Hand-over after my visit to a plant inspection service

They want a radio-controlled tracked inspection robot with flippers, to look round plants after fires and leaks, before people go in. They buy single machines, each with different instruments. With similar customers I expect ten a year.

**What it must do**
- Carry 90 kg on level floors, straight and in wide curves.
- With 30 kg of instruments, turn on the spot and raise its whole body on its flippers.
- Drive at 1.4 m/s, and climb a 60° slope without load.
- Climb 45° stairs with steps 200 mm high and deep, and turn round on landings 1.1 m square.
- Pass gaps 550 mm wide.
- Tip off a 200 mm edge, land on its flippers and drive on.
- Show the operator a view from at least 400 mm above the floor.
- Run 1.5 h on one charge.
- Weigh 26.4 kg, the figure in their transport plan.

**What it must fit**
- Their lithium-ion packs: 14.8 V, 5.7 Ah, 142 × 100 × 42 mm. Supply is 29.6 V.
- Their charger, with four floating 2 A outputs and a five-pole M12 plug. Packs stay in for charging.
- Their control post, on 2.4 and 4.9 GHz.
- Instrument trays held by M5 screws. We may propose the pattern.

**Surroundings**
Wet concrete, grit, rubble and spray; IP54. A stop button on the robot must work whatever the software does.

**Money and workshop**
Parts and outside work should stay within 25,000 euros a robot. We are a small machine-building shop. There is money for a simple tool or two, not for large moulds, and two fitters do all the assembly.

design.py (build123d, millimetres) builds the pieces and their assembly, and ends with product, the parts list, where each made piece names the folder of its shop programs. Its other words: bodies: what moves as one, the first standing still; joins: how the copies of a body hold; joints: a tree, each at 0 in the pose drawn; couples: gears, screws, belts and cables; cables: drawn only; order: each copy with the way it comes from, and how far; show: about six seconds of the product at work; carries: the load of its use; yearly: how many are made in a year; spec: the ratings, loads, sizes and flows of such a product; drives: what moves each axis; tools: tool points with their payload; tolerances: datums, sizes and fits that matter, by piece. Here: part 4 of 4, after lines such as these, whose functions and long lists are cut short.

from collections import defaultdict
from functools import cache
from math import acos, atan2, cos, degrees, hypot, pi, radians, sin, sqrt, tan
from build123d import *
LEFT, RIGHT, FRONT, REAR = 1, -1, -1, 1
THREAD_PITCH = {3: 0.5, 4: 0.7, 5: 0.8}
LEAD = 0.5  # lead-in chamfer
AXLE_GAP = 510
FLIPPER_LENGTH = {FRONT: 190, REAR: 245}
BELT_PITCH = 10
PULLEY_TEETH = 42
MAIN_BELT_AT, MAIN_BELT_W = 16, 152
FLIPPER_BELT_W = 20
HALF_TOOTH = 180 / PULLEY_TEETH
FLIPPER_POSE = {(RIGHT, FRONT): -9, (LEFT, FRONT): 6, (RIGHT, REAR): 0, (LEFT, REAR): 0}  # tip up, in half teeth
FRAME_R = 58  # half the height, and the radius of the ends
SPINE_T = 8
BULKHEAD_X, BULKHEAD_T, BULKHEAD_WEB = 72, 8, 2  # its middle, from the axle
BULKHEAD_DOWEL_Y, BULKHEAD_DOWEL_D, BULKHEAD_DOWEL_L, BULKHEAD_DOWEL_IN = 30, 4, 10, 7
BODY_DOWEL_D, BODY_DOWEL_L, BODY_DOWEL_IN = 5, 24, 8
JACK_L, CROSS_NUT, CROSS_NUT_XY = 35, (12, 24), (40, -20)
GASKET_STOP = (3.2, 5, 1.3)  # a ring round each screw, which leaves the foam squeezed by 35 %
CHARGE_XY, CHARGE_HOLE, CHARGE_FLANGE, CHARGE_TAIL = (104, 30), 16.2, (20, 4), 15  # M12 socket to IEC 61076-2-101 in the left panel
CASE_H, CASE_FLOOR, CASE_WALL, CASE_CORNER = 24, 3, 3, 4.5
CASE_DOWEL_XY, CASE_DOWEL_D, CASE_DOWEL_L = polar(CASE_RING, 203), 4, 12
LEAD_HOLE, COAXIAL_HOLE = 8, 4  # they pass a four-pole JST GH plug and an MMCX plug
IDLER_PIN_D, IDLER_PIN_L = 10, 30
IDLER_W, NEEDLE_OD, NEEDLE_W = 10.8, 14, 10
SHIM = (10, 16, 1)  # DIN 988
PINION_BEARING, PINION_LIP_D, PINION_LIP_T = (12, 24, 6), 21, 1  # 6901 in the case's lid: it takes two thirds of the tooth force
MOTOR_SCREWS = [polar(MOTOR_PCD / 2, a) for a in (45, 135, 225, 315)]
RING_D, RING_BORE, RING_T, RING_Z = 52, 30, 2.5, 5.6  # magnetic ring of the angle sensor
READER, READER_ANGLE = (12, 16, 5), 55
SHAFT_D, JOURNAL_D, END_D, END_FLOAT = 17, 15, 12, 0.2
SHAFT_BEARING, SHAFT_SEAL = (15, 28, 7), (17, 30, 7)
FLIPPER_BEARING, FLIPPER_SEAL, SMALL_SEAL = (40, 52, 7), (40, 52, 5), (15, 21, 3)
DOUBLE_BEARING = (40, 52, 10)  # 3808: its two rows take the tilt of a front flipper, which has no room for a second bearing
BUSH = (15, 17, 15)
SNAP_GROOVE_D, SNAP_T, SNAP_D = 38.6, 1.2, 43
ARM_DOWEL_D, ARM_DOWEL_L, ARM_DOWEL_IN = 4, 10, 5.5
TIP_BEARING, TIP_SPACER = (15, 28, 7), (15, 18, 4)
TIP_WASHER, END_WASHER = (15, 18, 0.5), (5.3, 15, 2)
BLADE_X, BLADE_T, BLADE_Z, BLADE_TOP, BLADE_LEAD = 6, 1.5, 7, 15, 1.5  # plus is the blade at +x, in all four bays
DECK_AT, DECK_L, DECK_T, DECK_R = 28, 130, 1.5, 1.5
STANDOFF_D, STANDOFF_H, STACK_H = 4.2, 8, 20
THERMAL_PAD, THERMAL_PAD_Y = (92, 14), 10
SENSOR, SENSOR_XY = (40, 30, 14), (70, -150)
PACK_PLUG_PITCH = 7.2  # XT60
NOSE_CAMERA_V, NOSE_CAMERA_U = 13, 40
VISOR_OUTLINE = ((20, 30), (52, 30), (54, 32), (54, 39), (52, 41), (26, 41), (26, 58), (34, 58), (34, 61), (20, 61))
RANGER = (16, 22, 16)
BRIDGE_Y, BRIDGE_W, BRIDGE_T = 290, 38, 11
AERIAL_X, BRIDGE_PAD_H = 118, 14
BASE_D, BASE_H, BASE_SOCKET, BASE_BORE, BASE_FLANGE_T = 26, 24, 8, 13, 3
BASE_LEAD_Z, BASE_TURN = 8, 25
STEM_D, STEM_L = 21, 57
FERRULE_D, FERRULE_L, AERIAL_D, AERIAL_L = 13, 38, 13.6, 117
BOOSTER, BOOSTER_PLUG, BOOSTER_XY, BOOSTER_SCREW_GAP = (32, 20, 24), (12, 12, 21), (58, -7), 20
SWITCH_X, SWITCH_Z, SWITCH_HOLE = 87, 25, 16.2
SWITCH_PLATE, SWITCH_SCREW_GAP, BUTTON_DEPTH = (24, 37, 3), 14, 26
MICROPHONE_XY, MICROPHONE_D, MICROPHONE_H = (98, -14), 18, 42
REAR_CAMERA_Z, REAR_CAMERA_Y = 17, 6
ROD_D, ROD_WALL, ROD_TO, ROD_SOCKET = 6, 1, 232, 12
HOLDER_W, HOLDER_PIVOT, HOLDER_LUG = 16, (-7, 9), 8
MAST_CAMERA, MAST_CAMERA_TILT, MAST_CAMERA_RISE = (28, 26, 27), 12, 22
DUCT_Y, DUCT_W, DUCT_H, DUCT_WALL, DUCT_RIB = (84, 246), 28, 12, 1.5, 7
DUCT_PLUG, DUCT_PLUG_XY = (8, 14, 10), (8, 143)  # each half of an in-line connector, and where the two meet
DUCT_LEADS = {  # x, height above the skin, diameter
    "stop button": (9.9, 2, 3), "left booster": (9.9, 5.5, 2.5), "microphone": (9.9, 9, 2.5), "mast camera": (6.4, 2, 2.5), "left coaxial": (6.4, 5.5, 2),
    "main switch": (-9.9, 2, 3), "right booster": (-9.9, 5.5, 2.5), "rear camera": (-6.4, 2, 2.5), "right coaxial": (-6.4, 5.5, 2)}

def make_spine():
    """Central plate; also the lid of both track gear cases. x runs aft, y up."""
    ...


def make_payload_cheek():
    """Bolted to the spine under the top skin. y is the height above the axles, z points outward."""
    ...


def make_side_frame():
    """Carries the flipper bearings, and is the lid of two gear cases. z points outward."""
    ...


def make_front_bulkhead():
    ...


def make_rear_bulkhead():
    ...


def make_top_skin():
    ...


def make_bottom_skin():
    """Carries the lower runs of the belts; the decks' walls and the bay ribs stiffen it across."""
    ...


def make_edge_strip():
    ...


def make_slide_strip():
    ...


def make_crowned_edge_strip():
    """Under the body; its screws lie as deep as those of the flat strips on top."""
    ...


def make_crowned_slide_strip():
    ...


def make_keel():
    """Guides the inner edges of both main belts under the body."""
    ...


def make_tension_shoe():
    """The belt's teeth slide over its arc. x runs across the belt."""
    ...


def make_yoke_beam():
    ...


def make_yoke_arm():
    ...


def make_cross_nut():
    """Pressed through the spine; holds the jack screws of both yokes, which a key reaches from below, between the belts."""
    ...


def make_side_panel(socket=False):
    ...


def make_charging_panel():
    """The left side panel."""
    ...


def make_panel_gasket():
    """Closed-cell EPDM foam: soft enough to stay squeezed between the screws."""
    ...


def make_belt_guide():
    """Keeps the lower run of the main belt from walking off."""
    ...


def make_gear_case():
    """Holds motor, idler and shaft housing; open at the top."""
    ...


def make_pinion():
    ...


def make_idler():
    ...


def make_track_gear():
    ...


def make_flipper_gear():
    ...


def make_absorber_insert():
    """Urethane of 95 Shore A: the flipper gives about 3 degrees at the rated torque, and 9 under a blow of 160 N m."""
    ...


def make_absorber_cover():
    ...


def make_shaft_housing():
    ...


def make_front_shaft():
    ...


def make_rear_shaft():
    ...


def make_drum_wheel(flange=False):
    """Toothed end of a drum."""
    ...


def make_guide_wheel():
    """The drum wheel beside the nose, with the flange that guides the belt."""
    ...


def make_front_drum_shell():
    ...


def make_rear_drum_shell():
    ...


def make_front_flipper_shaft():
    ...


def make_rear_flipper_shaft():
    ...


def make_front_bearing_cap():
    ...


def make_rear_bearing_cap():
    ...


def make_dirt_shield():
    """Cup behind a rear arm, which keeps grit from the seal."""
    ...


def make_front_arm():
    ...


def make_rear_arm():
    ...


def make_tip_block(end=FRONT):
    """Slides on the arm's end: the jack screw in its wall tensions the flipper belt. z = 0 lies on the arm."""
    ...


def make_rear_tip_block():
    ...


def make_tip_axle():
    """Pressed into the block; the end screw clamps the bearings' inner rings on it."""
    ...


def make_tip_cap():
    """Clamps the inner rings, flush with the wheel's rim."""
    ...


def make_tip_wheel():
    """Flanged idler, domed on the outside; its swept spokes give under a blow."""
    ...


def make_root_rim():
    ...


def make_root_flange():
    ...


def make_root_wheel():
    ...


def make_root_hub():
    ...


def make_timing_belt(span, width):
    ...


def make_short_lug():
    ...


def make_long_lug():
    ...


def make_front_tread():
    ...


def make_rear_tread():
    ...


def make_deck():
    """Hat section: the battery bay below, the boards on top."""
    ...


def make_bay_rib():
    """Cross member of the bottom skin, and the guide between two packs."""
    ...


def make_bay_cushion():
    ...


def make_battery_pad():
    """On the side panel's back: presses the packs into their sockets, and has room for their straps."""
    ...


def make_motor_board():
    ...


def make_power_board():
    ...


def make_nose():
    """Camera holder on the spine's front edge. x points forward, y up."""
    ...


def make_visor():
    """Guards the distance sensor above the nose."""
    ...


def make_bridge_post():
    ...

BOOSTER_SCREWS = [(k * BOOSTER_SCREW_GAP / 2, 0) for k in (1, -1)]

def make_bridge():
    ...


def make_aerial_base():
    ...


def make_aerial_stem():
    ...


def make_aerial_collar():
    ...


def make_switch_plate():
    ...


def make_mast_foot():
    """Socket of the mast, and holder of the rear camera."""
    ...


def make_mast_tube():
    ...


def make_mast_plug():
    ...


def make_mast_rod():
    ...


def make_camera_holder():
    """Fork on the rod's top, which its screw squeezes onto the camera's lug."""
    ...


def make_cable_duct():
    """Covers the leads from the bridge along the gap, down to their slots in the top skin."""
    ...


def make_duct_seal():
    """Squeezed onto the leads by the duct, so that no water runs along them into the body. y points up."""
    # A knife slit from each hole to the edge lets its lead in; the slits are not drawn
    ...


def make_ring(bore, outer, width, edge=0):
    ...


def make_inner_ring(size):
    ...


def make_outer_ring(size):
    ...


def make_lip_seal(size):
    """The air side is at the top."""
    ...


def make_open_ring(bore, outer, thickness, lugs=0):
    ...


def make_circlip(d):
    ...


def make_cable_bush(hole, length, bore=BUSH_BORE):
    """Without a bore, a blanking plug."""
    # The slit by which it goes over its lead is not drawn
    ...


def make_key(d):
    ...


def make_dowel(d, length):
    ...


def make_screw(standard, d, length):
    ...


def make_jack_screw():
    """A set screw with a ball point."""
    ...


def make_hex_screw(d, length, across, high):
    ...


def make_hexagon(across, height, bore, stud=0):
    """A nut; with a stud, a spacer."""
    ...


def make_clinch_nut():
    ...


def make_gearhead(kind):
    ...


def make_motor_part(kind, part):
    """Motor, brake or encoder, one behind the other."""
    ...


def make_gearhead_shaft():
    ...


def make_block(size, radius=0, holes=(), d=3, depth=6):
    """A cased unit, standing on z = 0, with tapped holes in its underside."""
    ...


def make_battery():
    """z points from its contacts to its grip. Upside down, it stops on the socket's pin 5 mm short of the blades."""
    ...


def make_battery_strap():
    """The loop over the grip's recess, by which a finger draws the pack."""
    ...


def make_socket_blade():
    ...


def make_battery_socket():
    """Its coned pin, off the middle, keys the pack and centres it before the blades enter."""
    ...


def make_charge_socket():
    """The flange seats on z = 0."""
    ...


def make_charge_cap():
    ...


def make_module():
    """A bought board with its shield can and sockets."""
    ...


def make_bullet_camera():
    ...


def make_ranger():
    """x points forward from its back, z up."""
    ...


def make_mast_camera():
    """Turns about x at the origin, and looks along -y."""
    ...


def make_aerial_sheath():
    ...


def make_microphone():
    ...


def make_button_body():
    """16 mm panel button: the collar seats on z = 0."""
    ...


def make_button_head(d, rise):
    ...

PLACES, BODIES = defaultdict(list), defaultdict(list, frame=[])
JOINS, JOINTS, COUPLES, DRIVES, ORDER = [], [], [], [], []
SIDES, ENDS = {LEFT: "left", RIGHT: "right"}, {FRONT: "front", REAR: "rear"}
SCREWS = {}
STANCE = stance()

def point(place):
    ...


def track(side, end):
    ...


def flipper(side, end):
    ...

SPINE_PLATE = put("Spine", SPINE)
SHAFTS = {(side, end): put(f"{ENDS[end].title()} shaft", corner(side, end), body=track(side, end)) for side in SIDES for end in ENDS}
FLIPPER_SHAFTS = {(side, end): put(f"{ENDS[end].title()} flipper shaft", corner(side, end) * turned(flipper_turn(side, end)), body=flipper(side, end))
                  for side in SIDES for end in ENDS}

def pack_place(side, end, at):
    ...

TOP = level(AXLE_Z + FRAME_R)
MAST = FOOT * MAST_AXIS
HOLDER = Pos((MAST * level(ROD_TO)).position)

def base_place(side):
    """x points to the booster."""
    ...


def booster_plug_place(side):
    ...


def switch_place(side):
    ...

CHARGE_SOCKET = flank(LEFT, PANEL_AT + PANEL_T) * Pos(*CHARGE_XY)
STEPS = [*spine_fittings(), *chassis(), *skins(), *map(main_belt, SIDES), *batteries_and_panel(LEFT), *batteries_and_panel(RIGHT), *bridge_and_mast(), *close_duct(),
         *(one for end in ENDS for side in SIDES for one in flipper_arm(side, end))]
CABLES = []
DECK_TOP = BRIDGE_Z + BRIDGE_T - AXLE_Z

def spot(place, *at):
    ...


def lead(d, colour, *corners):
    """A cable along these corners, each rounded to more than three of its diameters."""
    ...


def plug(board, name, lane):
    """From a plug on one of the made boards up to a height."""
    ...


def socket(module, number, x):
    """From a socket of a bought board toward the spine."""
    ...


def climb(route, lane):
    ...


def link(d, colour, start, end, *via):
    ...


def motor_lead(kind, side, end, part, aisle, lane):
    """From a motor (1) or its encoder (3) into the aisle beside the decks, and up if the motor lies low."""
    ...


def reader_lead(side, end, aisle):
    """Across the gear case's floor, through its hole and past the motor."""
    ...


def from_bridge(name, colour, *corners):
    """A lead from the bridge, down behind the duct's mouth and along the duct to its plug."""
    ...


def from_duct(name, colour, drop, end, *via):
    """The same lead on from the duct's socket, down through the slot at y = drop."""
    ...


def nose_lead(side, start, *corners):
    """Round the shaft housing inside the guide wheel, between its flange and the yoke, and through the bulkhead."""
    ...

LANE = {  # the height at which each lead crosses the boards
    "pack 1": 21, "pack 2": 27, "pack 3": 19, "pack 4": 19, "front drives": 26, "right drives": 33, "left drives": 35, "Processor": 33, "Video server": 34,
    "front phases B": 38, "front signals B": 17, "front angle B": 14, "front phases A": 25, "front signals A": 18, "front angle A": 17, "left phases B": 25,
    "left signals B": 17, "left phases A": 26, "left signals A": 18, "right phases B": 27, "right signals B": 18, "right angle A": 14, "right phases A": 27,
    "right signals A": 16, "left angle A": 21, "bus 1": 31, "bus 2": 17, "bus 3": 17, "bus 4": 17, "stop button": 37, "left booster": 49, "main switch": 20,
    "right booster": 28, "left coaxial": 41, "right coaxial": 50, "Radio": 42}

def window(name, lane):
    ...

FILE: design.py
def harness():
    # Packs, charging socket, drive supplies and logic supplies
    for number, (side, end) in enumerate(((LEFT, REAR), (LEFT, FRONT), (RIGHT, REAR), (RIGHT, FRONT)), 1):
        name = f"pack {number}"
        for pole, colour in ((1, "red"), (-1, "black")):
            lane = LANE[name] + 2 * pole
            blade = spot(pack_place(side, end, SPINE_T / 2), pole * BLADE_X, BLADE_TOP, BLADE_Z)
            link(3.2, colour, climb([blade], lane), [(x + pole * PACK_PLUG_PITCH / 2, y, h) for x, y, h in plug("power", name, lane)], *window(name, lane))
    link(4, "black", [spot(CHARGE_SOCKET, 0, 0, -CHARGE_TAIL - k) for k in (0, 10)], plug("power", "charge", CHARGE_XY[1]))
    for board in ("front", "left", "right"):
        name = f"{board} drives"
        link(6, "red", plug("power", name, LANE[name]), plug(board, "supply", LANE[name]), *window(name, LANE[name]))
    for module, number, x in (("Processor", 1, None), ("Network hub", 5, None), ("Video server", 4, 24), ("Radio", 4, None)):
        start = climb(socket(module, number, x), LANE[module]) if x else socket(module, number, -22)
        lane = LANE.get(module, start[-1][2])
        link(2.5, "red", start, plug("power", module, lane), *window(module, lane))

    # Motors: phases; Hall sensors, encoder, thermistor and brake; the flippers' angle sensors
    for board, channel, kind, side, end in (("front", "B", "Flipper", LEFT, FRONT), ("front", "A", "Flipper", RIGHT, FRONT), ("left", "B", "Track", LEFT, REAR),
                                            ("left", "A", "Flipper", LEFT, REAR), ("right", "B", "Track", RIGHT, REAR), ("right", "A", "Flipper", RIGHT, REAR)):
        for wire, d, colour, part, aisle in (("phases", 5, "orange", 1, 118), ("signals", 3.5, "grey", 3, 123)):
            name = f"{board} {wire} {channel}"
            link(d, colour, plug(board, f"{wire} {channel}", LANE[name]), motor_lead(kind, side, end, part, aisle, LANE[name]), *window(name, LANE[name]))
        if kind == "Flipper":
            name, route = f"{board} angle {channel}", reader_lead(side, end, 111)
            link(2.5, "grey", plug(board, f"angle {channel}", LANE[name]), climb(route, LANE[name]) if route[-1][2] < 0 else route, *window(name, LANE[name]))

    # CAN bus, with the lines from main switch and stop button; Ethernet
    link(3, "violet", climb(socket("Processor", 2, -16), LANE["bus 1"]), plug("front", "bus out", LANE["bus 1"]), *window("bus 1", LANE["bus 1"]))
    for name, one, other in (("bus 2", ("front", "bus in"), ("power", "bus in")), ("bus 3", ("power", "bus out"), ("left", "bus out")), ("bus 4", ("left", "bus in"), ("right", "bus in"))):
        link(3, "violet", plug(*one, LANE[name]), plug(*other, LANE[name]), *window(name, LANE[name]))
    for one, other, x in ((("Processor", 3), ("Network hub", 3), -20), (("Network hub", 1), ("Radio", 5), -20), (("Network hub", 2), ("Video server", 5), -16)):
        link(3, "blue", socket(*one, x), socket(*other, x))

    # Sensors in the nose and on the floor
    front = -AXLE_GAP / 2 - NOSE_CAMERA_U - 3
    link(2.5, "black", nose_lead(RIGHT, (0, front - 2, NOSE_CAMERA_V), (-3, front - 0.5, NOSE_CAMERA_V), (-19, front, NOSE_CAMERA_V), (-19, -280, 28)),
         socket("Video server", 3, -6.4), (-6.4, -120, 14), (-6.4, -30, 14))
    back, high = -AXLE_GAP / 2 - VISOR_OUTLINE[5][0] - 5, VISOR_OUTLINE[5][1] + 3
    link(2.5, "black", nose_lead(LEFT, (RANGER[1] / 2, back, high), (20, back, high)), socket("Processor", 5, 9.5), (9.5, -110, 7))
    link(2.5, "grey", climb([(SENSOR_XY[0], SENSOR_XY[1] + SENSOR[1] / 2, 7 - FRAME_R), (SENSOR_XY[0], -111, 7 - FRAME_R)], 6.6), socket("Processor", 4, -22), (15, -111, 6.6), (15, -81, 6.6))

    # Bridge: each lead runs along the duct at its own (x, height) and drops at a y set by its height
    face = BRIDGE_Y - BRIDGE_W / 2 - 2
    for side in SIDES:
        button = spot(switch_place(side), 0, SWITCH_Z, SWITCH_PLATE[2] - BUTTON_DEPTH)
        name, colour = ("stop button", "red") if side == LEFT else ("main switch", "black")
        from_bridge(name, colour, (button[0], button[1] + 4, button[2] + 7), (button[0], button[1] + 4, 129), (button[0], face, 129), (button[0], face, 87), (side * 30, face, 87), (14, 84))
        from_duct(name, colour, 119, plug("power", name, LANE[name]), *(p[:2] for p in window(name, 0)))
        name, on_plug = f"{SIDES[side]} booster", booster_plug_place(side)
        x, y, h = spot(on_plug, 0, -BOOSTER_PLUG[1] / 2, 8)
        from_bridge(name, "red", (x, y, h), (x, y - 9, h), (side * 30, y - 9, h), (10.5, h - 4))
        from_duct(name, "red", 112, plug("power", name, LANE[name]), *(p[:2] for p in window(name, 0)))
        name, y = f"{SIDES[side]} coaxial", BRIDGE_Y + BOOSTER_XY[1] + 4
        from_bridge(name, "black", (side * (BOOSTER_XY[0] - BOOSTER[0] / 2), y, 108), (side * 22, y, 108), (6.5, 108))
        from_duct(name, "black", 112, climb(socket("Radio", 0 if side == LEFT else 1, -23), LANE[name]), *(p[:2] for p in window(name, 0)), (-30, 70), (-30, 45))
        base = base_place(side)
        reach = (AERIAL_X - abs(x) - BOOSTER_PLUG[0] / 2) / cos(radians(BASE_TURN))
        lead(2, "orange", spot(base, reach, 0, BASE_LEAD_Z), spot(base, 0, 0, BASE_LEAD_Z), spot(base, 0, 0, BASE_H - BASE_SOCKET + STEM_L))

    stalk, y = MICROPHONE_XY[0], BRIDGE_Y + MICROPHONE_XY[1]
    from_bridge("microphone", "blue", (stalk, y - 3, 99), (stalk, face - 5, 99), (36, face - 5, 94), (26, DUCT_Y[1] + 7, 88), (7, 88))
    from_duct("microphone", "blue", 105, socket("Video server", 0, 6.4), (6.4, 75))
    camera = HOLDER * Pos(0, *HOLDER_PIVOT) * Rot(MAST_CAMERA_TILT, 0, 0)
    from_bridge("mast camera", "black", spot(camera, 0, MAST_CAMERA[1] / 2, MAST_CAMERA_RISE), spot(camera, 0, MAST_CAMERA[1] / 2 + 22, MAST_CAMERA_RISE),
                spot(MAST, 0, 0, ROD_TO + 22), spot(MAST, 0, 0, -75), (11, 76))
    from_duct("mast camera", "black", 119, climb(socket("Video server", 1, -12), 23), (6.4, 35))
    y, high = BRIDGE_Y + REAR_CAMERA_Y + 3, DECK_TOP + REAR_CAMERA_Z
    from_bridge("rear camera", "black", (0, y + 2, high), (-3, y + 0.5, high), (-19, y, high), (-16, DUCT_Y[1] + 16, high), (12, 92))
    from_duct("rear camera", "black", 119, climb(socket("Video server", 2, DUCT_LEADS["rear camera"][0]), 26))


harness()


def copies(piece, shape):
    return [STANCE * place * shape for place in PLACES[piece]]


if __name__ == "__main__":
    assembly = Compound(children=[
        *copies("Spine", make_spine()),  # Spine
        *copies("Side frame", make_side_frame()),  # Side frame
        *copies("Side panel", make_side_panel()),  # Side panel
        *copies("Charging panel", make_charging_panel()),  # Charging panel
        *copies("Belt guide", make_belt_guide()),  # Belt guide
        *copies("Front bearing cap", make_front_bearing_cap()),  # Front bearing cap
        *copies("Rear bearing cap", make_rear_bearing_cap()),  # Rear bearing cap
        *copies("Bridge post", make_bridge_post()),  # Bridge post
        *copies("Bridge", make_bridge()),  # Bridge
        *copies("Aerial base", make_aerial_base()),  # Aerial base
        *copies("Aerial collar", make_aerial_collar()),  # Aerial collar
        *copies("Switch plate", make_switch_plate()),  # Switch plate
        *copies("Mast tube", make_mast_tube()),  # Mast tube
        *copies("Front bulkhead", make_front_bulkhead()),  # Front bulkhead
        *copies("Rear bulkhead", make_rear_bulkhead()),  # Rear bulkhead
        *copies("Tension shoe", make_tension_shoe()),  # Tension shoe
        *copies("Yoke arm", make_yoke_arm()),  # Yoke arm
        *copies("Yoke beam", make_yoke_beam()),  # Yoke beam
        *copies("Cross nut", make_cross_nut()),  # Cross nut
        *copies("Payload cheek", make_payload_cheek()),  # Payload cheek
        *copies("Bay rib", make_bay_rib()),  # Bay rib
        *copies("Gear case", make_gear_case()),  # Gear case
        *copies("Shaft housing", make_shaft_housing()),  # Shaft housing
        *copies("Absorber cover", make_absorber_cover()),  # Absorber cover
        *copies("Drum wheel", make_drum_wheel()),  # Drum wheel
        *copies("Guide wheel", make_guide_wheel()),  # Guide wheel
        *copies("Front drum shell", make_front_drum_shell()),  # Front drum shell
        *copies("Rear drum shell", make_rear_drum_shell()),  # Rear drum shell
        *copies("Root rim", make_root_rim()),  # Root rim
        *copies("Root flange", make_root_flange()),  # Root flange
        *copies("Tip block", make_tip_block()),  # Tip block
        *copies("Rear tip block", make_rear_tip_block()),  # Rear tip block
        *copies("Visor", make_visor()),  # Visor
        *copies("Aerial stem", make_aerial_stem()),  # Aerial stem
        *copies("Dirt shield", make_dirt_shield()),  # Dirt shield
        *copies("Front arm", make_front_arm()),  # Front arm
        *copies("Rear arm", make_rear_arm()),  # Rear arm
        *copies("Front flipper shaft", make_front_flipper_shaft()),  # Front flipper shaft
        *copies("Rear flipper shaft", make_rear_flipper_shaft()),  # Rear flipper shaft
        *copies("Root hub", make_root_hub()),  # Root hub
        *copies("Deck", make_deck()),  # Deck
        *copies("Pinion", make_pinion()),  # Pinion
        *copies("Idler", make_idler()),  # Idler
        *copies("Track gear", make_track_gear()),  # Track gear
        *copies("Flipper gear", make_flipper_gear()),  # Flipper gear
        *copies("Mast rod", make_mast_rod()),  # Mast rod
        *copies("Front shaft", make_front_shaft()),  # Front shaft
        *copies("Rear shaft", make_rear_shaft()),  # Rear shaft
        *copies("Tip axle", make_tip_axle()),  # Tip axle
        *copies("Tip cap", make_tip_cap()),  # Tip cap
        *copies("Root wheel", make_root_wheel()),  # Root wheel
        *copies("Tip wheel", make_tip_wheel()),  # Tip wheel
        *copies("Edge strip", make_edge_strip()),  # Edge strip
        *copies("Slide strip", make_slide_strip()),  # Slide strip
        *copies("Crowned edge strip", make_crowned_edge_strip()),  # Crowned edge strip
        *copies("Crowned slide strip", make_crowned_slide_strip()),  # Crowned slide strip
        *copies("Keel", make_keel()),  # Keel
        *copies("Top skin", make_top_skin()),  # Top skin
        *copies("Bottom skin", make_bottom_skin()),  # Bottom skin
        *copies("Nose", make_nose()),  # Nose
        *copies("Mast foot", make_mast_foot()),  # Mast foot
        *copies("Mast plug", make_mast_plug()),  # Mast plug
        *copies("Camera holder", make_camera_holder()),  # Camera holder
        *copies("Cable duct", make_cable_duct()),  # Cable duct
        *copies("Short lug", make_short_lug()),  # Short lug
        *copies("Long lug", make_long_lug()),  # Long lug
        *copies("Front tread", make_front_tread()),  # Front tread
        *copies("Rear tread", make_rear_tread()),  # Rear tread
        *copies("Absorber insert", make_absorber_insert()),  # Absorber insert
        *copies("Panel gasket", make_panel_gasket()),  # Panel gasket
        *copies("Duct seal", make_duct_seal()),  # Duct seal
        *copies("Bay cushion", make_bay_cushion()),  # Bay cushion
        *copies("Battery pad", make_battery_pad()),  # Battery pad
        *copies("Motor board", make_motor_board()),  # Motor board
        *copies("Power board", make_power_board()),  # Power board
        *copies("Main belt", make_timing_belt(AXLE_GAP, MAIN_BELT_W)),  # Main belt
        *copies("Front belt", make_timing_belt(FLIPPER_LENGTH[FRONT], FLIPPER_BELT_W)),  # Front belt
        *copies("Rear belt", make_timing_belt(FLIPPER_LENGTH[REAR], FLIPPER_BELT_W)),  # Rear belt
        *copies("Track gearhead", make_gearhead("Track")),  # Track gearhead
        *copies("Track motor", make_motor_part("Track", 1)),  # Track motor
        *copies("Track brake", make_motor_part("Track", 2)),  # Track brake
        *copies("Track encoder", make_motor_part("Track", 3)),  # Track encoder
        *copies("Track gearhead shaft", make_gearhead_shaft()),  # Track gearhead shaft
        *copies("Flipper gearhead", make_gearhead("Flipper")),  # Flipper gearhead
        *copies("Flipper motor", make_motor_part("Flipper", 1)),  # Flipper motor
        *copies("Flipper brake", make_motor_part("Flipper", 2)),  # Flipper brake
        *copies("Flipper encoder", make_motor_part("Flipper", 3)),  # Flipper encoder
        *copies("Flipper gearhead shaft", make_gearhead_shaft()),  # Flipper gearhead shaft
        *copies("Shaft bearing inner ring", make_inner_ring(SHAFT_BEARING)),  # Shaft bearing inner ring
        *copies("Shaft bearing outer ring", make_outer_ring(SHAFT_BEARING)),  # Shaft bearing outer ring
        *copies("Flipper bearing inner ring", make_inner_ring(FLIPPER_BEARING)),  # Flipper bearing inner ring
        *copies("Flipper bearing outer ring", make_outer_ring(FLIPPER_BEARING)),  # Flipper bearing outer ring
        *copies("Double bearing inner ring", make_inner_ring(DOUBLE_BEARING)),  # Double bearing inner ring
        *copies("Double bearing outer ring", make_outer_ring(DOUBLE_BEARING)),  # Double bearing outer ring
        *copies("Pinion bearing inner ring", make_inner_ring(PINION_BEARING)),  # Pinion bearing inner ring
        *copies("Pinion bearing outer ring", make_outer_ring(PINION_BEARING)),  # Pinion bearing outer ring
        *copies("Tip bearing inner ring", make_inner_ring(TIP_BEARING)),  # Tip bearing inner ring
        *copies("Tip bearing outer ring", make_outer_ring(TIP_BEARING)),  # Tip bearing outer ring
        *copies("Needle bearing", make_ring(IDLER_PIN_D + 0.03, NEEDLE_OD, NEEDLE_W, 0.3)),  # Needle bearing
        *copies("Bush", make_ring(BUSH[0] + 0.05, *BUSH[1:], 0.2)),  # Bush
        *copies("Shaft seal", make_lip_seal(SHAFT_SEAL)),  # Shaft seal
        *copies("Flipper seal", make_lip_seal(FLIPPER_SEAL)),  # Flipper seal
        *copies("Small seal", make_lip_seal(SMALL_SEAL)),  # Small seal
        *copies("Circlip 12", make_circlip(END_D)),  # Circlip 12
        *copies("Circlip 17", make_circlip(SHAFT_D)),  # Circlip 17
        *copies("Snap ring", make_open_ring(SNAP_GROOVE_D, SNAP_D, SNAP_T)),  # Snap ring
        *copies("Key 4x4", make_key(END_D)),  # Key 4x4
        *copies("Key 5x5", make_key(SHAFT_D)),  # Key 5x5
        *copies("Idler pin", make_dowel(IDLER_PIN_D, IDLER_PIN_L)),  # Idler pin
        *copies("Body dowel", make_dowel(BODY_DOWEL_D, BODY_DOWEL_L)),  # Body dowel
        *copies("Case dowel", make_dowel(CASE_DOWEL_D, CASE_DOWEL_L)),  # Case dowel
        *copies("Arm dowel", make_dowel(ARM_DOWEL_D, ARM_DOWEL_L)),  # Arm dowel
        *copies("Bulkhead dowel", make_dowel(BULKHEAD_DOWEL_D, BULKHEAD_DOWEL_L)),  # Bulkhead dowel
        *copies("Idler shim", make_ring(SHIM[0] + 0.1, *SHIM[1:])),  # Idler shim
        *copies("Tip shim", make_ring(TIP_WASHER[0] + 0.1, *TIP_WASHER[1:])),  # Tip shim
        *copies("Tip spacer", make_ring(TIP_SPACER[0] + 0.1, *TIP_SPACER[1:])),  # Tip spacer
        *copies("End washer", make_ring(*END_WASHER)),  # End washer
        *copies("Gasket stop", make_ring(*GASKET_STOP)),  # Gasket stop
        *copies("Angle ring", make_ring(RING_BORE, RING_D, RING_T)),  # Angle ring
        *copies("Angle reader", make_block(READER, 1)),  # Angle reader
        *copies("Short cable bush", make_cable_bush(LEAD_HOLE, CASE_FLOOR)),  # Short cable bush
        *copies("Long cable bush", make_cable_bush(COAXIAL_HOLE, 7)),  # Long cable bush
        *copies("Bulkhead bush", make_cable_bush(LEAD_HOLE, BULKHEAD_T)),  # Bulkhead bush
        *copies("Blanking plug", make_cable_bush(LEAD_HOLE, CASE_FLOOR, 0)),  # Blanking plug
        *copies("Socket blade", make_socket_blade()),  # Socket blade
        *copies("Battery", make_battery()),  # Battery
        *copies("Battery strap", make_battery_strap()),  # Battery strap
        *copies("Battery socket", make_battery_socket()),  # Battery socket
        *copies("Charge socket", make_charge_socket()),  # Charge socket
        *copies("Charge socket nut", make_hexagon(19, 3, 16)),  # Charge socket nut
        *copies("Charge cap", make_charge_cap()),  # Charge cap
        *copies("Duct socket", make_block(DUCT_PLUG)),  # Duct socket
        *copies("Duct plug", make_block(DUCT_PLUG)),  # Duct plug
        *copies("Processor", make_module()),  # Processor
        *copies("Network hub", make_module()),  # Network hub
        *copies("Video server", make_module()),  # Video server
        *copies("Radio", make_module()),  # Radio
        *copies("Attitude sensor", make_block(SENSOR, 3)),  # Attitude sensor
        *copies("Thermal pad", make_block((*THERMAL_PAD, STANDOFF_H - DECK_T))),  # Thermal pad
        *copies("Standoff", make_ring(3, STANDOFF_D, STANDOFF_H)),  # Standoff
        *copies("Clinch nut", make_clinch_nut()),  # Clinch nut
        *copies("Board spacer", make_hexagon(5.5, STACK_H, 3, 6)),  # Board spacer
        *copies("Bullet camera", make_bullet_camera()),  # Bullet camera
        *copies("Distance sensor", make_ranger()),  # Distance sensor
        *copies("Mast camera", make_mast_camera()),  # Mast camera
        *copies("Microphone", make_microphone()),  # Microphone
        *copies("Booster", make_block((*BOOSTER[:2], BOOSTER[2] - 6), 2, BOOSTER_SCREWS)),  # Booster
        *copies("Booster lid", make_block((*BOOSTER[:2], 6), 2)),  # Booster lid
        *copies("Booster plug", make_block(BOOSTER_PLUG, 1)),  # Booster plug
        *copies("Aerial ferrule", make_ring(0, FERRULE_D, FERRULE_L, LEAD)),  # Aerial ferrule
        *copies("Aerial", make_aerial_sheath()),  # Aerial
        *copies("Stop button", make_button_body()),  # Stop button
        *copies("Stop button head", make_button_head(30, 19)),  # Stop button head
        *copies("Main switch", make_button_body()),  # Main switch
        *copies("Main switch head", make_button_head(14, 12)),  # Main switch head
        *copies("Button nut", make_hexagon(19, 2.5, 16)),  # Button nut
        *copies("Nut M3", make_hexagon(5.5, 2.4, 3)),  # Nut M3
        *copies("Nut M5", make_hexagon(8, 4.7, 5)),  # Nut M5
        *copies("Button screw M3x6", make_screw("ISO7380", 3, 6)),  # Button screw M3x6
        *copies("Button screw M3x8", make_screw("ISO7380", 3, 8)),  # Button screw M3x8
        *copies("Button screw M3x12", make_screw("ISO7380", 3, 12)),  # Button screw M3x12
        *copies("Button screw M3x20", make_screw("ISO7380", 3, 20)),  # Button screw M3x20
        *copies("Button screw M4x35", make_screw("ISO7380", 4, 35)),  # Button screw M4x35
        *copies("Button screw M5x10", make_screw("ISO7380", 5, 10)),  # Button screw M5x10
        *copies("Button screw M5x14", make_screw("ISO7380", 5, 14)),  # Button screw M5x14
        *copies("Button screw M5x16", make_screw("ISO7380", 5, 16)),  # Button screw M5x16
        *copies("Cap screw M3x20", make_screw("ISO4762", 3, 20)),  # Cap screw M3x20
        *copies("Cap screw M3x30", make_screw("ISO4762", 3, 30)),  # Cap screw M3x30
        *copies("Cap screw M4x10", make_screw("ISO4762", 4, 10)),  # Cap screw M4x10
        *copies("Cap screw M5x40", make_screw("ISO4762", 5, 40)),  # Cap screw M5x40
        *copies("End screw M5x10", make_screw("ISO7380", 5, 10)),  # End screw M5x10
        *copies("Hex screw M3x8", make_hex_screw(3, 8, 5.5, 2)),  # Hex screw M3x8
        *copies("Jack screw", make_jack_screw()),  # Jack screw
        *copies("Set screw M3x12", make_screw("ISO4026", 3, 12)),  # Set screw M3x12
        *copies("Set screw M4x5", make_screw("ISO4026", 4, 5)),  # Set screw M4x5
        *copies("Set screw M4x8", make_screw("ISO4026", 4, 8)),  # Set screw M4x8
        *copies("Sunk screw M3x8", make_screw("ISO10642", 3, 8)),  # Sunk screw M3x8
        *copies("Sunk screw M3x10", make_screw("ISO10642", 3, 10)),  # Sunk screw M3x10
        *copies("Sunk screw M3x12", make_screw("ISO10642", 3, 12)),  # Sunk screw M3x12
        *copies("Sunk screw M3x16", make_screw("ISO10642", 3, 16)),  # Sunk screw M3x16
        *copies("Sunk screw M3x30", make_screw("ISO10642", 3, 30)),  # Sunk screw M3x30
        *copies("Sunk screw M4x12", make_screw("ISO10642", 4, 12)),  # Sunk screw M4x12
        *copies("Sunk screw M4x20", make_screw("ISO10642", 4, 20)),  # Sunk screw M4x20
        *copies("Sunk screw M4x40", make_screw("ISO10642", 4, 40)),  # Sunk screw M4x40
        *copies("Sunk screw M5x12", make_screw("ISO10642", 5, 12)),  # Sunk screw M5x12
        *copies("Sunk screw M5x45", make_screw("ISO10642", 5, 45)),  # Sunk screw M5x45
    ])

MADE_PIECES = {  # material, finish: pieces
    ("aluminium 6061-T6", "black anodised"): [
        "Spine", "Side frame", "Side panel", "Charging panel", "Belt guide", "Front bearing cap", "Rear bearing cap", "Bridge post", "Bridge", "Aerial base",
        "Aerial collar", "Switch plate", "Mast tube", "Yoke arm"],
    ("aluminium 6061-T6", "aluminium"): [
        "Front bulkhead", "Rear bulkhead", "Yoke beam", "Payload cheek", "Bay rib", "Gear case", "Shaft housing", "Absorber cover", "Drum wheel", "Guide wheel",
        "Front drum shell", "Rear drum shell", "Root rim", "Root flange", "Visor", "Aerial stem", "Dirt shield"],
    ("aluminium 7075-T6", "anodised aluminium"): ["Front arm", "Rear arm", "Front flipper shaft", "Rear flipper shaft", "Root hub", "Tip block", "Rear tip block"],
    ("aluminium 7075-T6", "black anodised"): ["Top skin", "Bottom skin"],
    ("aluminium 5052-H32", "aluminium"): ["Deck"],
    ("alloy steel 42CrMo4", "steel"): ["Pinion", "Idler", "Track gear", "Flipper gear"],
    ("alloy steel 42CrMo4", "black paint"): ["Mast rod"],
    ("stainless steel 420", "stainless steel"): ["Front shaft", "Rear shaft"],
    ("stainless steel 303", "stainless steel"): ["Tip axle", "Tip cap", "Cross nut"],
    ("acetal (POM)", "#f1ede2 plastic"): ["Root wheel", "Tip wheel"],
    ("acetal (POM)", "black plastic"): ["Edge strip", "Slide strip", "Crowned edge strip", "Crowned slide strip", "Keel", "Tension shoe"],
    ("PA12", "#f1ede2 plastic"): ["Nose"],
    ("PA12", "black plastic"): ["Mast foot", "Mast plug", "Camera holder", "Cable duct"],
    ("rubber", "black rubber"): ["Short lug", "Long lug", "Front tread", "Rear tread", "Duct seal"],
    ("TPU", "red plastic"): ["Absorber insert"],
    ("foam", "black foam"): ["Bay cushion", "Battery pad", "Panel gasket"],
    ("FR4", "green"): ["Motor board", "Power board"],
}


def bought(name, material, finish, grams, **more):
    return {"bought": name, "material": material, "finish": finish, "grams": grams, **more}


def thread(d, start, end, male=False, pitch=None):
    return {"male": male, "d": d, "pitch": pitch or THREAD_PITCH[d], "from": list(start), "to": list(end)}


def gear_motor(kind, name, grams):
    mounting = [thread(4, (x, y, 0), (x, y, -10)) for x, y in MOTOR_SCREWS]
    return {f"{kind} gearhead": bought(name, "steel", "steel", grams[0], threads=mounting), f"{kind} motor": bought(name, "steel", "black paint", grams[1]),
            f"{kind} brake": bought(name, "steel", "zinc steel", 50), f"{kind} encoder": bought(name, "ABS", "black plastic", 10),
            f"{kind} gearhead shaft": bought(name, "steel", "ground steel", 40)}


def timing_belt(span, width):
    length = 2 * span + PULLEY_TEETH * BELT_PITCH
    return bought(f"timing belt T10, {width} wide, endless, {length} long, {length // BELT_PITCH} teeth, aramid cords", "rubber", "black rubber",
                  round(0.0036 * width * length), flexible=True)


SEALED_BEARING = "sealed deep groove ball bearing 6902-2RS, 15 x 28 x 7, radial, 2.2 kN static"
THIN_BEARING = "thin section bearing 40 x 52 x 7, radial, 3.4 kN"
DOUBLE_ROW_BEARING = "double row angular contact ball bearing 3808, 40 x 52 x 10, 7 kN static"
PACK_NAME = "lithium-ion battery pack 14.8 V 5.7 Ah, 25 A, keyed, with pull strap, protection, resettable fuse and thermistor"
SOCKET_NAME = "polarised two-blade socket with guide pin for a battery pack, 30 A"
DUCT_PLUG_NAME = "keyed in-line connector pair, 16 crimp contacts and one coaxial, 3 A"
BOOSTER_NAME = "radio booster module 2.4 and 4.9 GHz, 12 V 3 W"
AERIAL_NAME = "sleeve dipole aerial 2.4 and 4.9 GHz, 50 ohm"
STOP_NAME = "short-body emergency stop switch for a 16 mm hole, latching, 2 NC, sealed"
SWITCH_NAME = "latching push switch 16 mm, 36 V 3 A, sealed"
BUTTON_THREAD = [thread(16, (0, 0, 0), (0, 0, -10), True, 1)]
BOUGHT_PIECES = {
    "Main belt": timing_belt(AXLE_GAP, MAIN_BELT_W),
    "Front belt": timing_belt(FLIPPER_LENGTH[FRONT], FLIPPER_BELT_W),
    "Rear belt": timing_belt(FLIPPER_LENGTH[REAR], FLIPPER_BELT_W),
    **gear_motor("Track", "brushless planetary gear motor 42 mm, 30 V 330 W, 15:1, with brake and encoder", (320, 390)),
    **gear_motor("Flipper", "brushless planetary gear motor 42 mm, 24 V 70 W, 156:1, with brake and encoder", (425, 150)),
    **{f"{kind} bearing {ring} ring": {"bought": name} for kind, name in (("Shaft", "BEARING 6902"), ("Pinion", "BEARING 6901")) for ring in ("inner", "outer")},
    "Tip bearing inner ring": bought(SEALED_BEARING, "bearing steel", "ground steel", 6),
    "Tip bearing outer ring": bought(SEALED_BEARING, "bearing steel", "ground steel", 10),
    "Flipper bearing inner ring": bought(THIN_BEARING, "bearing steel", "ground steel", 13.3),
    "Flipper bearing outer ring": bought(THIN_BEARING, "bearing steel", "ground steel", 18.6),
    "Double bearing inner ring": bought(DOUBLE_ROW_BEARING, "bearing steel", "ground steel", 19),
    "Double bearing outer ring": bought(DOUBLE_ROW_BEARING, "bearing steel", "ground steel", 27),
    "Needle bearing": bought("full-complement drawn cup needle bearing HN1010, 10 x 14 x 10", "bearing steel", "steel", 4.6),
    "Bush": bought("wrapped composite bush 15 x 17 x 15", "steel, lined with bronze and PTFE", "zinc steel", 5.65),
    "Shaft seal": bought("rotary shaft seal 17 x 30 x 7, type A, nbr", "rubber", "black rubber", 7.4),
    "Flipper seal": bought("rotary shaft seal 40 x 52 x 5, type A, nbr", "rubber", "black rubber", 9),
    "Small seal": bought("rotary shaft seal 15 x 21 x 3, type G, nbr", "rubber", "black rubber", 1.3),
    "Circlip 12": bought("shaft circlip DIN 471 12 x 1, groove 11.5 x 1.1", "spring steel", "blackened spring steel", 0.5, flexible=True),
    "Circlip 17": bought("shaft circlip DIN 471 17 x 1, groove 16.2 x 1.1", "spring steel", "blackened spring steel", 0.8, flexible=True),
    "Snap ring": bought("flat wire snap ring for a shaft 40, 1.2 thick", "spring steel", "blackened spring steel", 2.6, flexible=True),
    "Key 4x4": bought("parallel key DIN6885 A 4 x 4 x 16, steel C45", "steel", "steel", 1.9),
    "Key 5x5": bought("parallel key DIN6885 A 5 x 5 x 16, steel C45", "steel", "steel", 2.9),
    "Idler pin": bought("hardened and ground pin 10 h6 x 30, steel, 60 HRC", "hardened steel", "ground steel", 18.4),
    "Body dowel": {"bought": f"ISO2338 {BODY_DOWEL_D}x{BODY_DOWEL_L}"},
    "Case dowel": {"bought": f"ISO2338 {CASE_DOWEL_D}x{CASE_DOWEL_L}"},
    "Arm dowel": {"bought": f"ISO2338 {ARM_DOWEL_D}x{ARM_DOWEL_L}"},
    "Bulkhead dowel": {"bought": f"ISO2338 {BULKHEAD_DOWEL_D}x{BULKHEAD_DOWEL_L}"},
    "Gasket stop": bought("spacer washer 3.2 x 5 x 1.3, stainless", "stainless steel", "stainless steel", 0.12),
    "Idler shim": bought("shim ring 10 x 16 x 1, steel, DIN 988", "steel", "steel", 1),
    "Tip shim": bought("bearing shim washer 15 x 18 x 0.5, stainless", "stainless steel", "stainless steel", 0.3),
    "Tip spacer": bought("bearing spacer ring 15 x 18 x 4, stainless", "stainless steel", "stainless steel", 2.4),
    "End washer": bought("heavy washer DIN 7349 5.3 x 15 x 2, zinc steel", "steel", "zinc steel", 2.4),
    "Angle ring": bought("magnetic encoder ring 52, bore 30, absolute", "steel", "blackened steel", 22),
    "Angle reader": bought("magnetic encoder reader, absolute 14 bit, 3.3 V", "PBT", "black plastic", 4),
    "Battery": bought(PACK_NAME, "ABS", "dark grey plastic", 560),
    "Battery strap": bought(PACK_NAME, "fabric", "black fabric", 1),
    "Charge socket": bought("M12 panel socket, five poles, A-coded, 60 V 4 A, sealed", "brass", "nickel", 14,
                            threads=[thread(16, (0, 0, 0), (0, 0, -CHARGE_TAIL), True, 1.5), thread(12, (0, 0, CHARGE_FLANGE[1]), (0, 0, CHARGE_FLANGE[1] - 8), pitch=1)]),
    "Charge socket nut": bought("thin panel nut M16x1.5, hexagon 19, 3 thick, brass", "brass", "nickel", 2.8, threads=[thread(16, (0, 0, 0), (0, 0, 3), pitch=1.5)]),
    "Charge cap": bought("sealing cap for an M12 socket", "PA6", "black plastic", 1.6, threads=[thread(12, (0, 0, 0), (0, 0, -6), True, 1)]),
    "Duct socket": bought(DUCT_PLUG_NAME, "PBT", "black plastic", 2),
    "Duct plug": bought(DUCT_PLUG_NAME, "PBT", "black plastic", 2),
    "Battery socket": bought(SOCKET_NAME, "PBT", "black plastic", 10),
    "Socket blade": bought(SOCKET_NAME, "brass", "brass", 1.9),
    "Short cable bush": bought("slit cable bush with head for an 8 mm hole, bore 2.5, 3 long", "rubber", "black rubber", 0.25),
    "Long cable bush": bought("slit cable bush with head for a 4 mm hole, bore 2.5, 7 long", "rubber", "black rubber", 0.1),
    "Bulkhead bush": bought("slit cable bush with head for an 8 mm hole, bore 2.5, 8 long", "rubber", "black rubber", 0.5),
    "Blanking plug": bought("blanking plug with head for an 8 mm hole, 3 long", "rubber", "black rubber", 0.3),
    "Processor": bought("single-board computer with CAN, Ethernet and card slot, 5 V 5 W", "FR4", "green", 55),
    "Network hub": bought("Ethernet switch board, 5 ports, 5 V 2 W", "FR4", "green", 45),
    "Video server": bought("video and audio server board, 4 channels, 12 V 5 W", "FR4", "green", 55),
    "Radio": bought("wireless LAN board 2.4 and 4.9 GHz, 12 V 5 W", "FR4", "green", 50),
    "Attitude sensor": bought("attitude sensor with gyroscopes, 5 V", "aluminium", "blue anodised aluminium", 25),
    "Thermal pad": bought("thermal gap pad 92 x 14 x 7, silicone, 3 W/mK", "silicone", "grey rubber", 19),
    "Standoff": {"bought": f"STANDOFF M3x{STANDOFF_H}"},
    "Clinch nut": {"bought": "CLINCH M3"},
    "Board spacer": bought("hexagon board spacer M3 x 20, stud 6, thread 8 deep, brass", "brass", "brass", 4.2,
                           threads=[thread(3, (0, 0, 0), (0, 0, -6), True), thread(3, (0, 0, STACK_H), (0, 0, STACK_H - 8))]),
    "Bullet camera": bought("sealed bullet camera 12 mm, wide angle, 12 V 0.5 W", "aluminium", "black paint", 6),
    "Distance sensor": bought("sealed optical distance sensor, 5 V 0.2 W", "ABS", "black plastic", 8),
    "Mast camera": bought("sealed cube camera 28 mm with tilt lug, wide angle, 12 V 1 W", "ABS", "black plastic", 30),
    "Microphone": bought("electret microphone on a stalk with wind shield, M4 stud", "ABS", "black plastic", 8, threads=[thread(4, (0, 0, 0), (0, 0, 2 - BRIDGE_T), True)]),
    "Booster": bought(BOOSTER_NAME, "aluminium", "#b3261e paint", 22, threads=[thread(3, (x, y, 0), (x, y, 6)) for x, y in BOOSTER_SCREWS]),
    "Booster lid": bought(BOOSTER_NAME, "aluminium", "aluminium", 6),
    "Booster plug": bought(BOOSTER_NAME, "PBT", "black plastic", 4),
    "Aerial ferrule": bought(AERIAL_NAME, "brass", "nickel", 20),
    "Aerial": bought(AERIAL_NAME, "TPE", "#2c2d30 plastic", 18),
    "Stop button": bought(STOP_NAME, "PA6", "black plastic", 10, threads=BUTTON_THREAD),
    "Stop button head": bought(STOP_NAME, "PA6", "red plastic", 6),
    "Main switch": bought(SWITCH_NAME, "PA6", "black plastic", 10, threads=BUTTON_THREAD),
    "Main switch head": bought(SWITCH_NAME, "PA6", "black plastic", 2),
    "Button nut": bought("thin panel nut M16x1, hexagon 19, 2.5 thick, brass", "brass", "nickel", 2.4, threads=[thread(16, (0, 0, 0), (0, 0, 2.5), pitch=1)]),
    "Nut M3": {"bought": "ISO4032 M3"},
    "Nut M5": {"bought": "ISO4032 M5"},
    "Jack screw": bought(f"stainless set screw with ball point and nylon locking patch, M5, {JACK_L} long", "stainless steel", "stainless steel", 4.4,
                         threads=[thread(5, (0, 0, 0), (0, 0, 2.5 - JACK_L), True)]),
    **{name: {"bought": f"{standard} M{d}x{length}"} for name, (standard, d, length) in SCREWS.items()},
    "End screw M5x10": bought("stainless button screw with nylon locking patch, M5, 10 long", "stainless steel", "stainless steel", 2.3,
                              threads=[thread(5, (0, 0, 0), (0, 0, -10), True)]),
}


# Before their dowels go in, these pairs are screwed together and the dowel holes are finish-reamed through both
DOWELLED = [["Gear case", "Side frame"], ["Gear case", "Spine"], ["Gear case", "Front bulkhead"], ["Gear case", "Rear bulkhead"], ["Spine", "Front bulkhead"],
            ["Front flipper shaft", "Front arm"], ["Rear flipper shaft", "Rear arm"]]


def scene(seconds, tracks, front, rear):
    move = {track(side, REAR): turn for side, turn in zip(SIDES, tracks)}
    for end, angles in zip(ENDS, (front, rear)):
        move |= {flipper(side, end): round(angle - FLIPPER_POSE[side, end] * HALF_TOOTH, 2) for side, angle in zip(SIDES, angles)}
    return {"move": move, "seconds": seconds}


LOWERED, RAISED = (FLIPPER_POSE[side, FRONT] * HALF_TOOTH for side in (RIGHT, LEFT))

product = {
    "name": "Tracked survey robot with four flippers",
    "yearly": 10,
    "pieces": {**{name: {"folder": name.lower().replace(" ", "_"), "material": material, "finish": finish}
                  for (material, finish), names in MADE_PIECES.items() for name in names}, **BOUGHT_PIECES},
    "bodies": dict(BODIES),
    "joins": JOINS,
    "joints": JOINTS,
    "couples": COUPLES,
    "drives": DRIVES,

    # Rails, all from the power board
    #   29.6 V packs   two strings of two packs, never joined: A on the left, B on the right; red and black 2.5 mm2 leads with XT60 plugs, "pack 1" to "pack 4"
    #   29.6 V drives  one branch for each motor board, with a 58 V fuse, a 35 A relay, a precharge resistor and a lead of 2 x 2.5 mm2, FEP
    #     "left drives" from A and "right drives" from B: 25 A fuse, XT60; one track and one rear flipper each, 15 A running and at most the string's 25 A, where the controller slows the tracks
    #     "front drives" from A: 10 A fuse, XT30; both front flippers, 6 A running and 10 A for seconds
    #   29.6 V ON      from either string through a 3 A fuse and a diode, then the main switch; feeds both converters and RUN, and through a 1 A fuse
    #     the motor boards' 5 V and 3.3 V; 2.1 A
    #   29.6 V RUN     from ON through the stop button and a 1 A fuse: all six brakes and the gate drivers' 12 V; 0.8 A
    #   12 V, 2 A      video server (and from it, in their signal leads, three cameras and the microphone), radio, two boosters, the relay coils
    #   5 V, 2 A       processor (and from it the distance and attitude sensors), network hub
    #   Charging       the socket in the left panel reaches both poles of each pack through 3 A fuses, for a charger with four floating outputs of 2 A;
    #     the two lower packs' common return, 4 A, has two cores and two contacts of the "charge" plug
    # Motors: channel A or B of the left, right or front board; six 60 V, 100 A switches and a shunt each; orange "phases" cable, 3 x 1.5 mm2, FEP;
    #   12 A running and 27 A for seconds on a track, 3 A and 5 A on a flipper
    # Hall sensors, encoder, thermistor and brake of each motor: grey ten-core "signals" cable to the same channel; the brake has its own switch
    #   and diode there, and holds without current
    # Flipper angle readers, 3.3 V: grey four-core "angle" cable to their channel
    # Stop button: one closed contact feeds RUN, the other the relay coils ("stop button"). Pressed, it takes the supply from gates and brakes,
    #   whatever the controllers do or the motors give back, so the brakes fall in and the relays then open without current
    # Data: violet CAN from the processor through the front, power, left and right boards, with ON and RUN; blue Ethernet from the hub to processor,
    #   video server and radio; black coaxial leads from the radio to the boosters, orange ones on to the aerials
    "cables": CABLES,
    "order": ORDER + STEPS,
    "tolerances": {"together": DOWELLED},
    "carries": [{"on": ["Main belt-1", "Main belt-2"], "newtons": 883}, {"on": [f"Payload cheek-{k}" for k in (1, 2, 3, 4)], "newtons": 883}],
    "tools": [{"on": "Spine-1", "at": point(TOP), "payload_kg": 90}],
    "show": [scene(1.2, (-300, -300), (LOWERED, LOWERED), (0, 0)),
             scene(1.6, (-720, -720), (LOWERED, 150), (0, 0)),
             scene(1.4, (-1080, -1080), (LOWERED, LOWERED), (0, 0)),
             scene(1, (-1260, -900), (LOWERED, LOWERED), (60, 0)),
             scene(1.2, (-1440, -720), (LOWERED, LOWERED), (0, 60)),
             scene(1.2, (-1800, -1080), (RAISED, LOWERED), (0, 0))],
    "spec": {"grams": 26400, "size": [480, None, None], "volts": 29.6, "run_hours": 1.5},
}
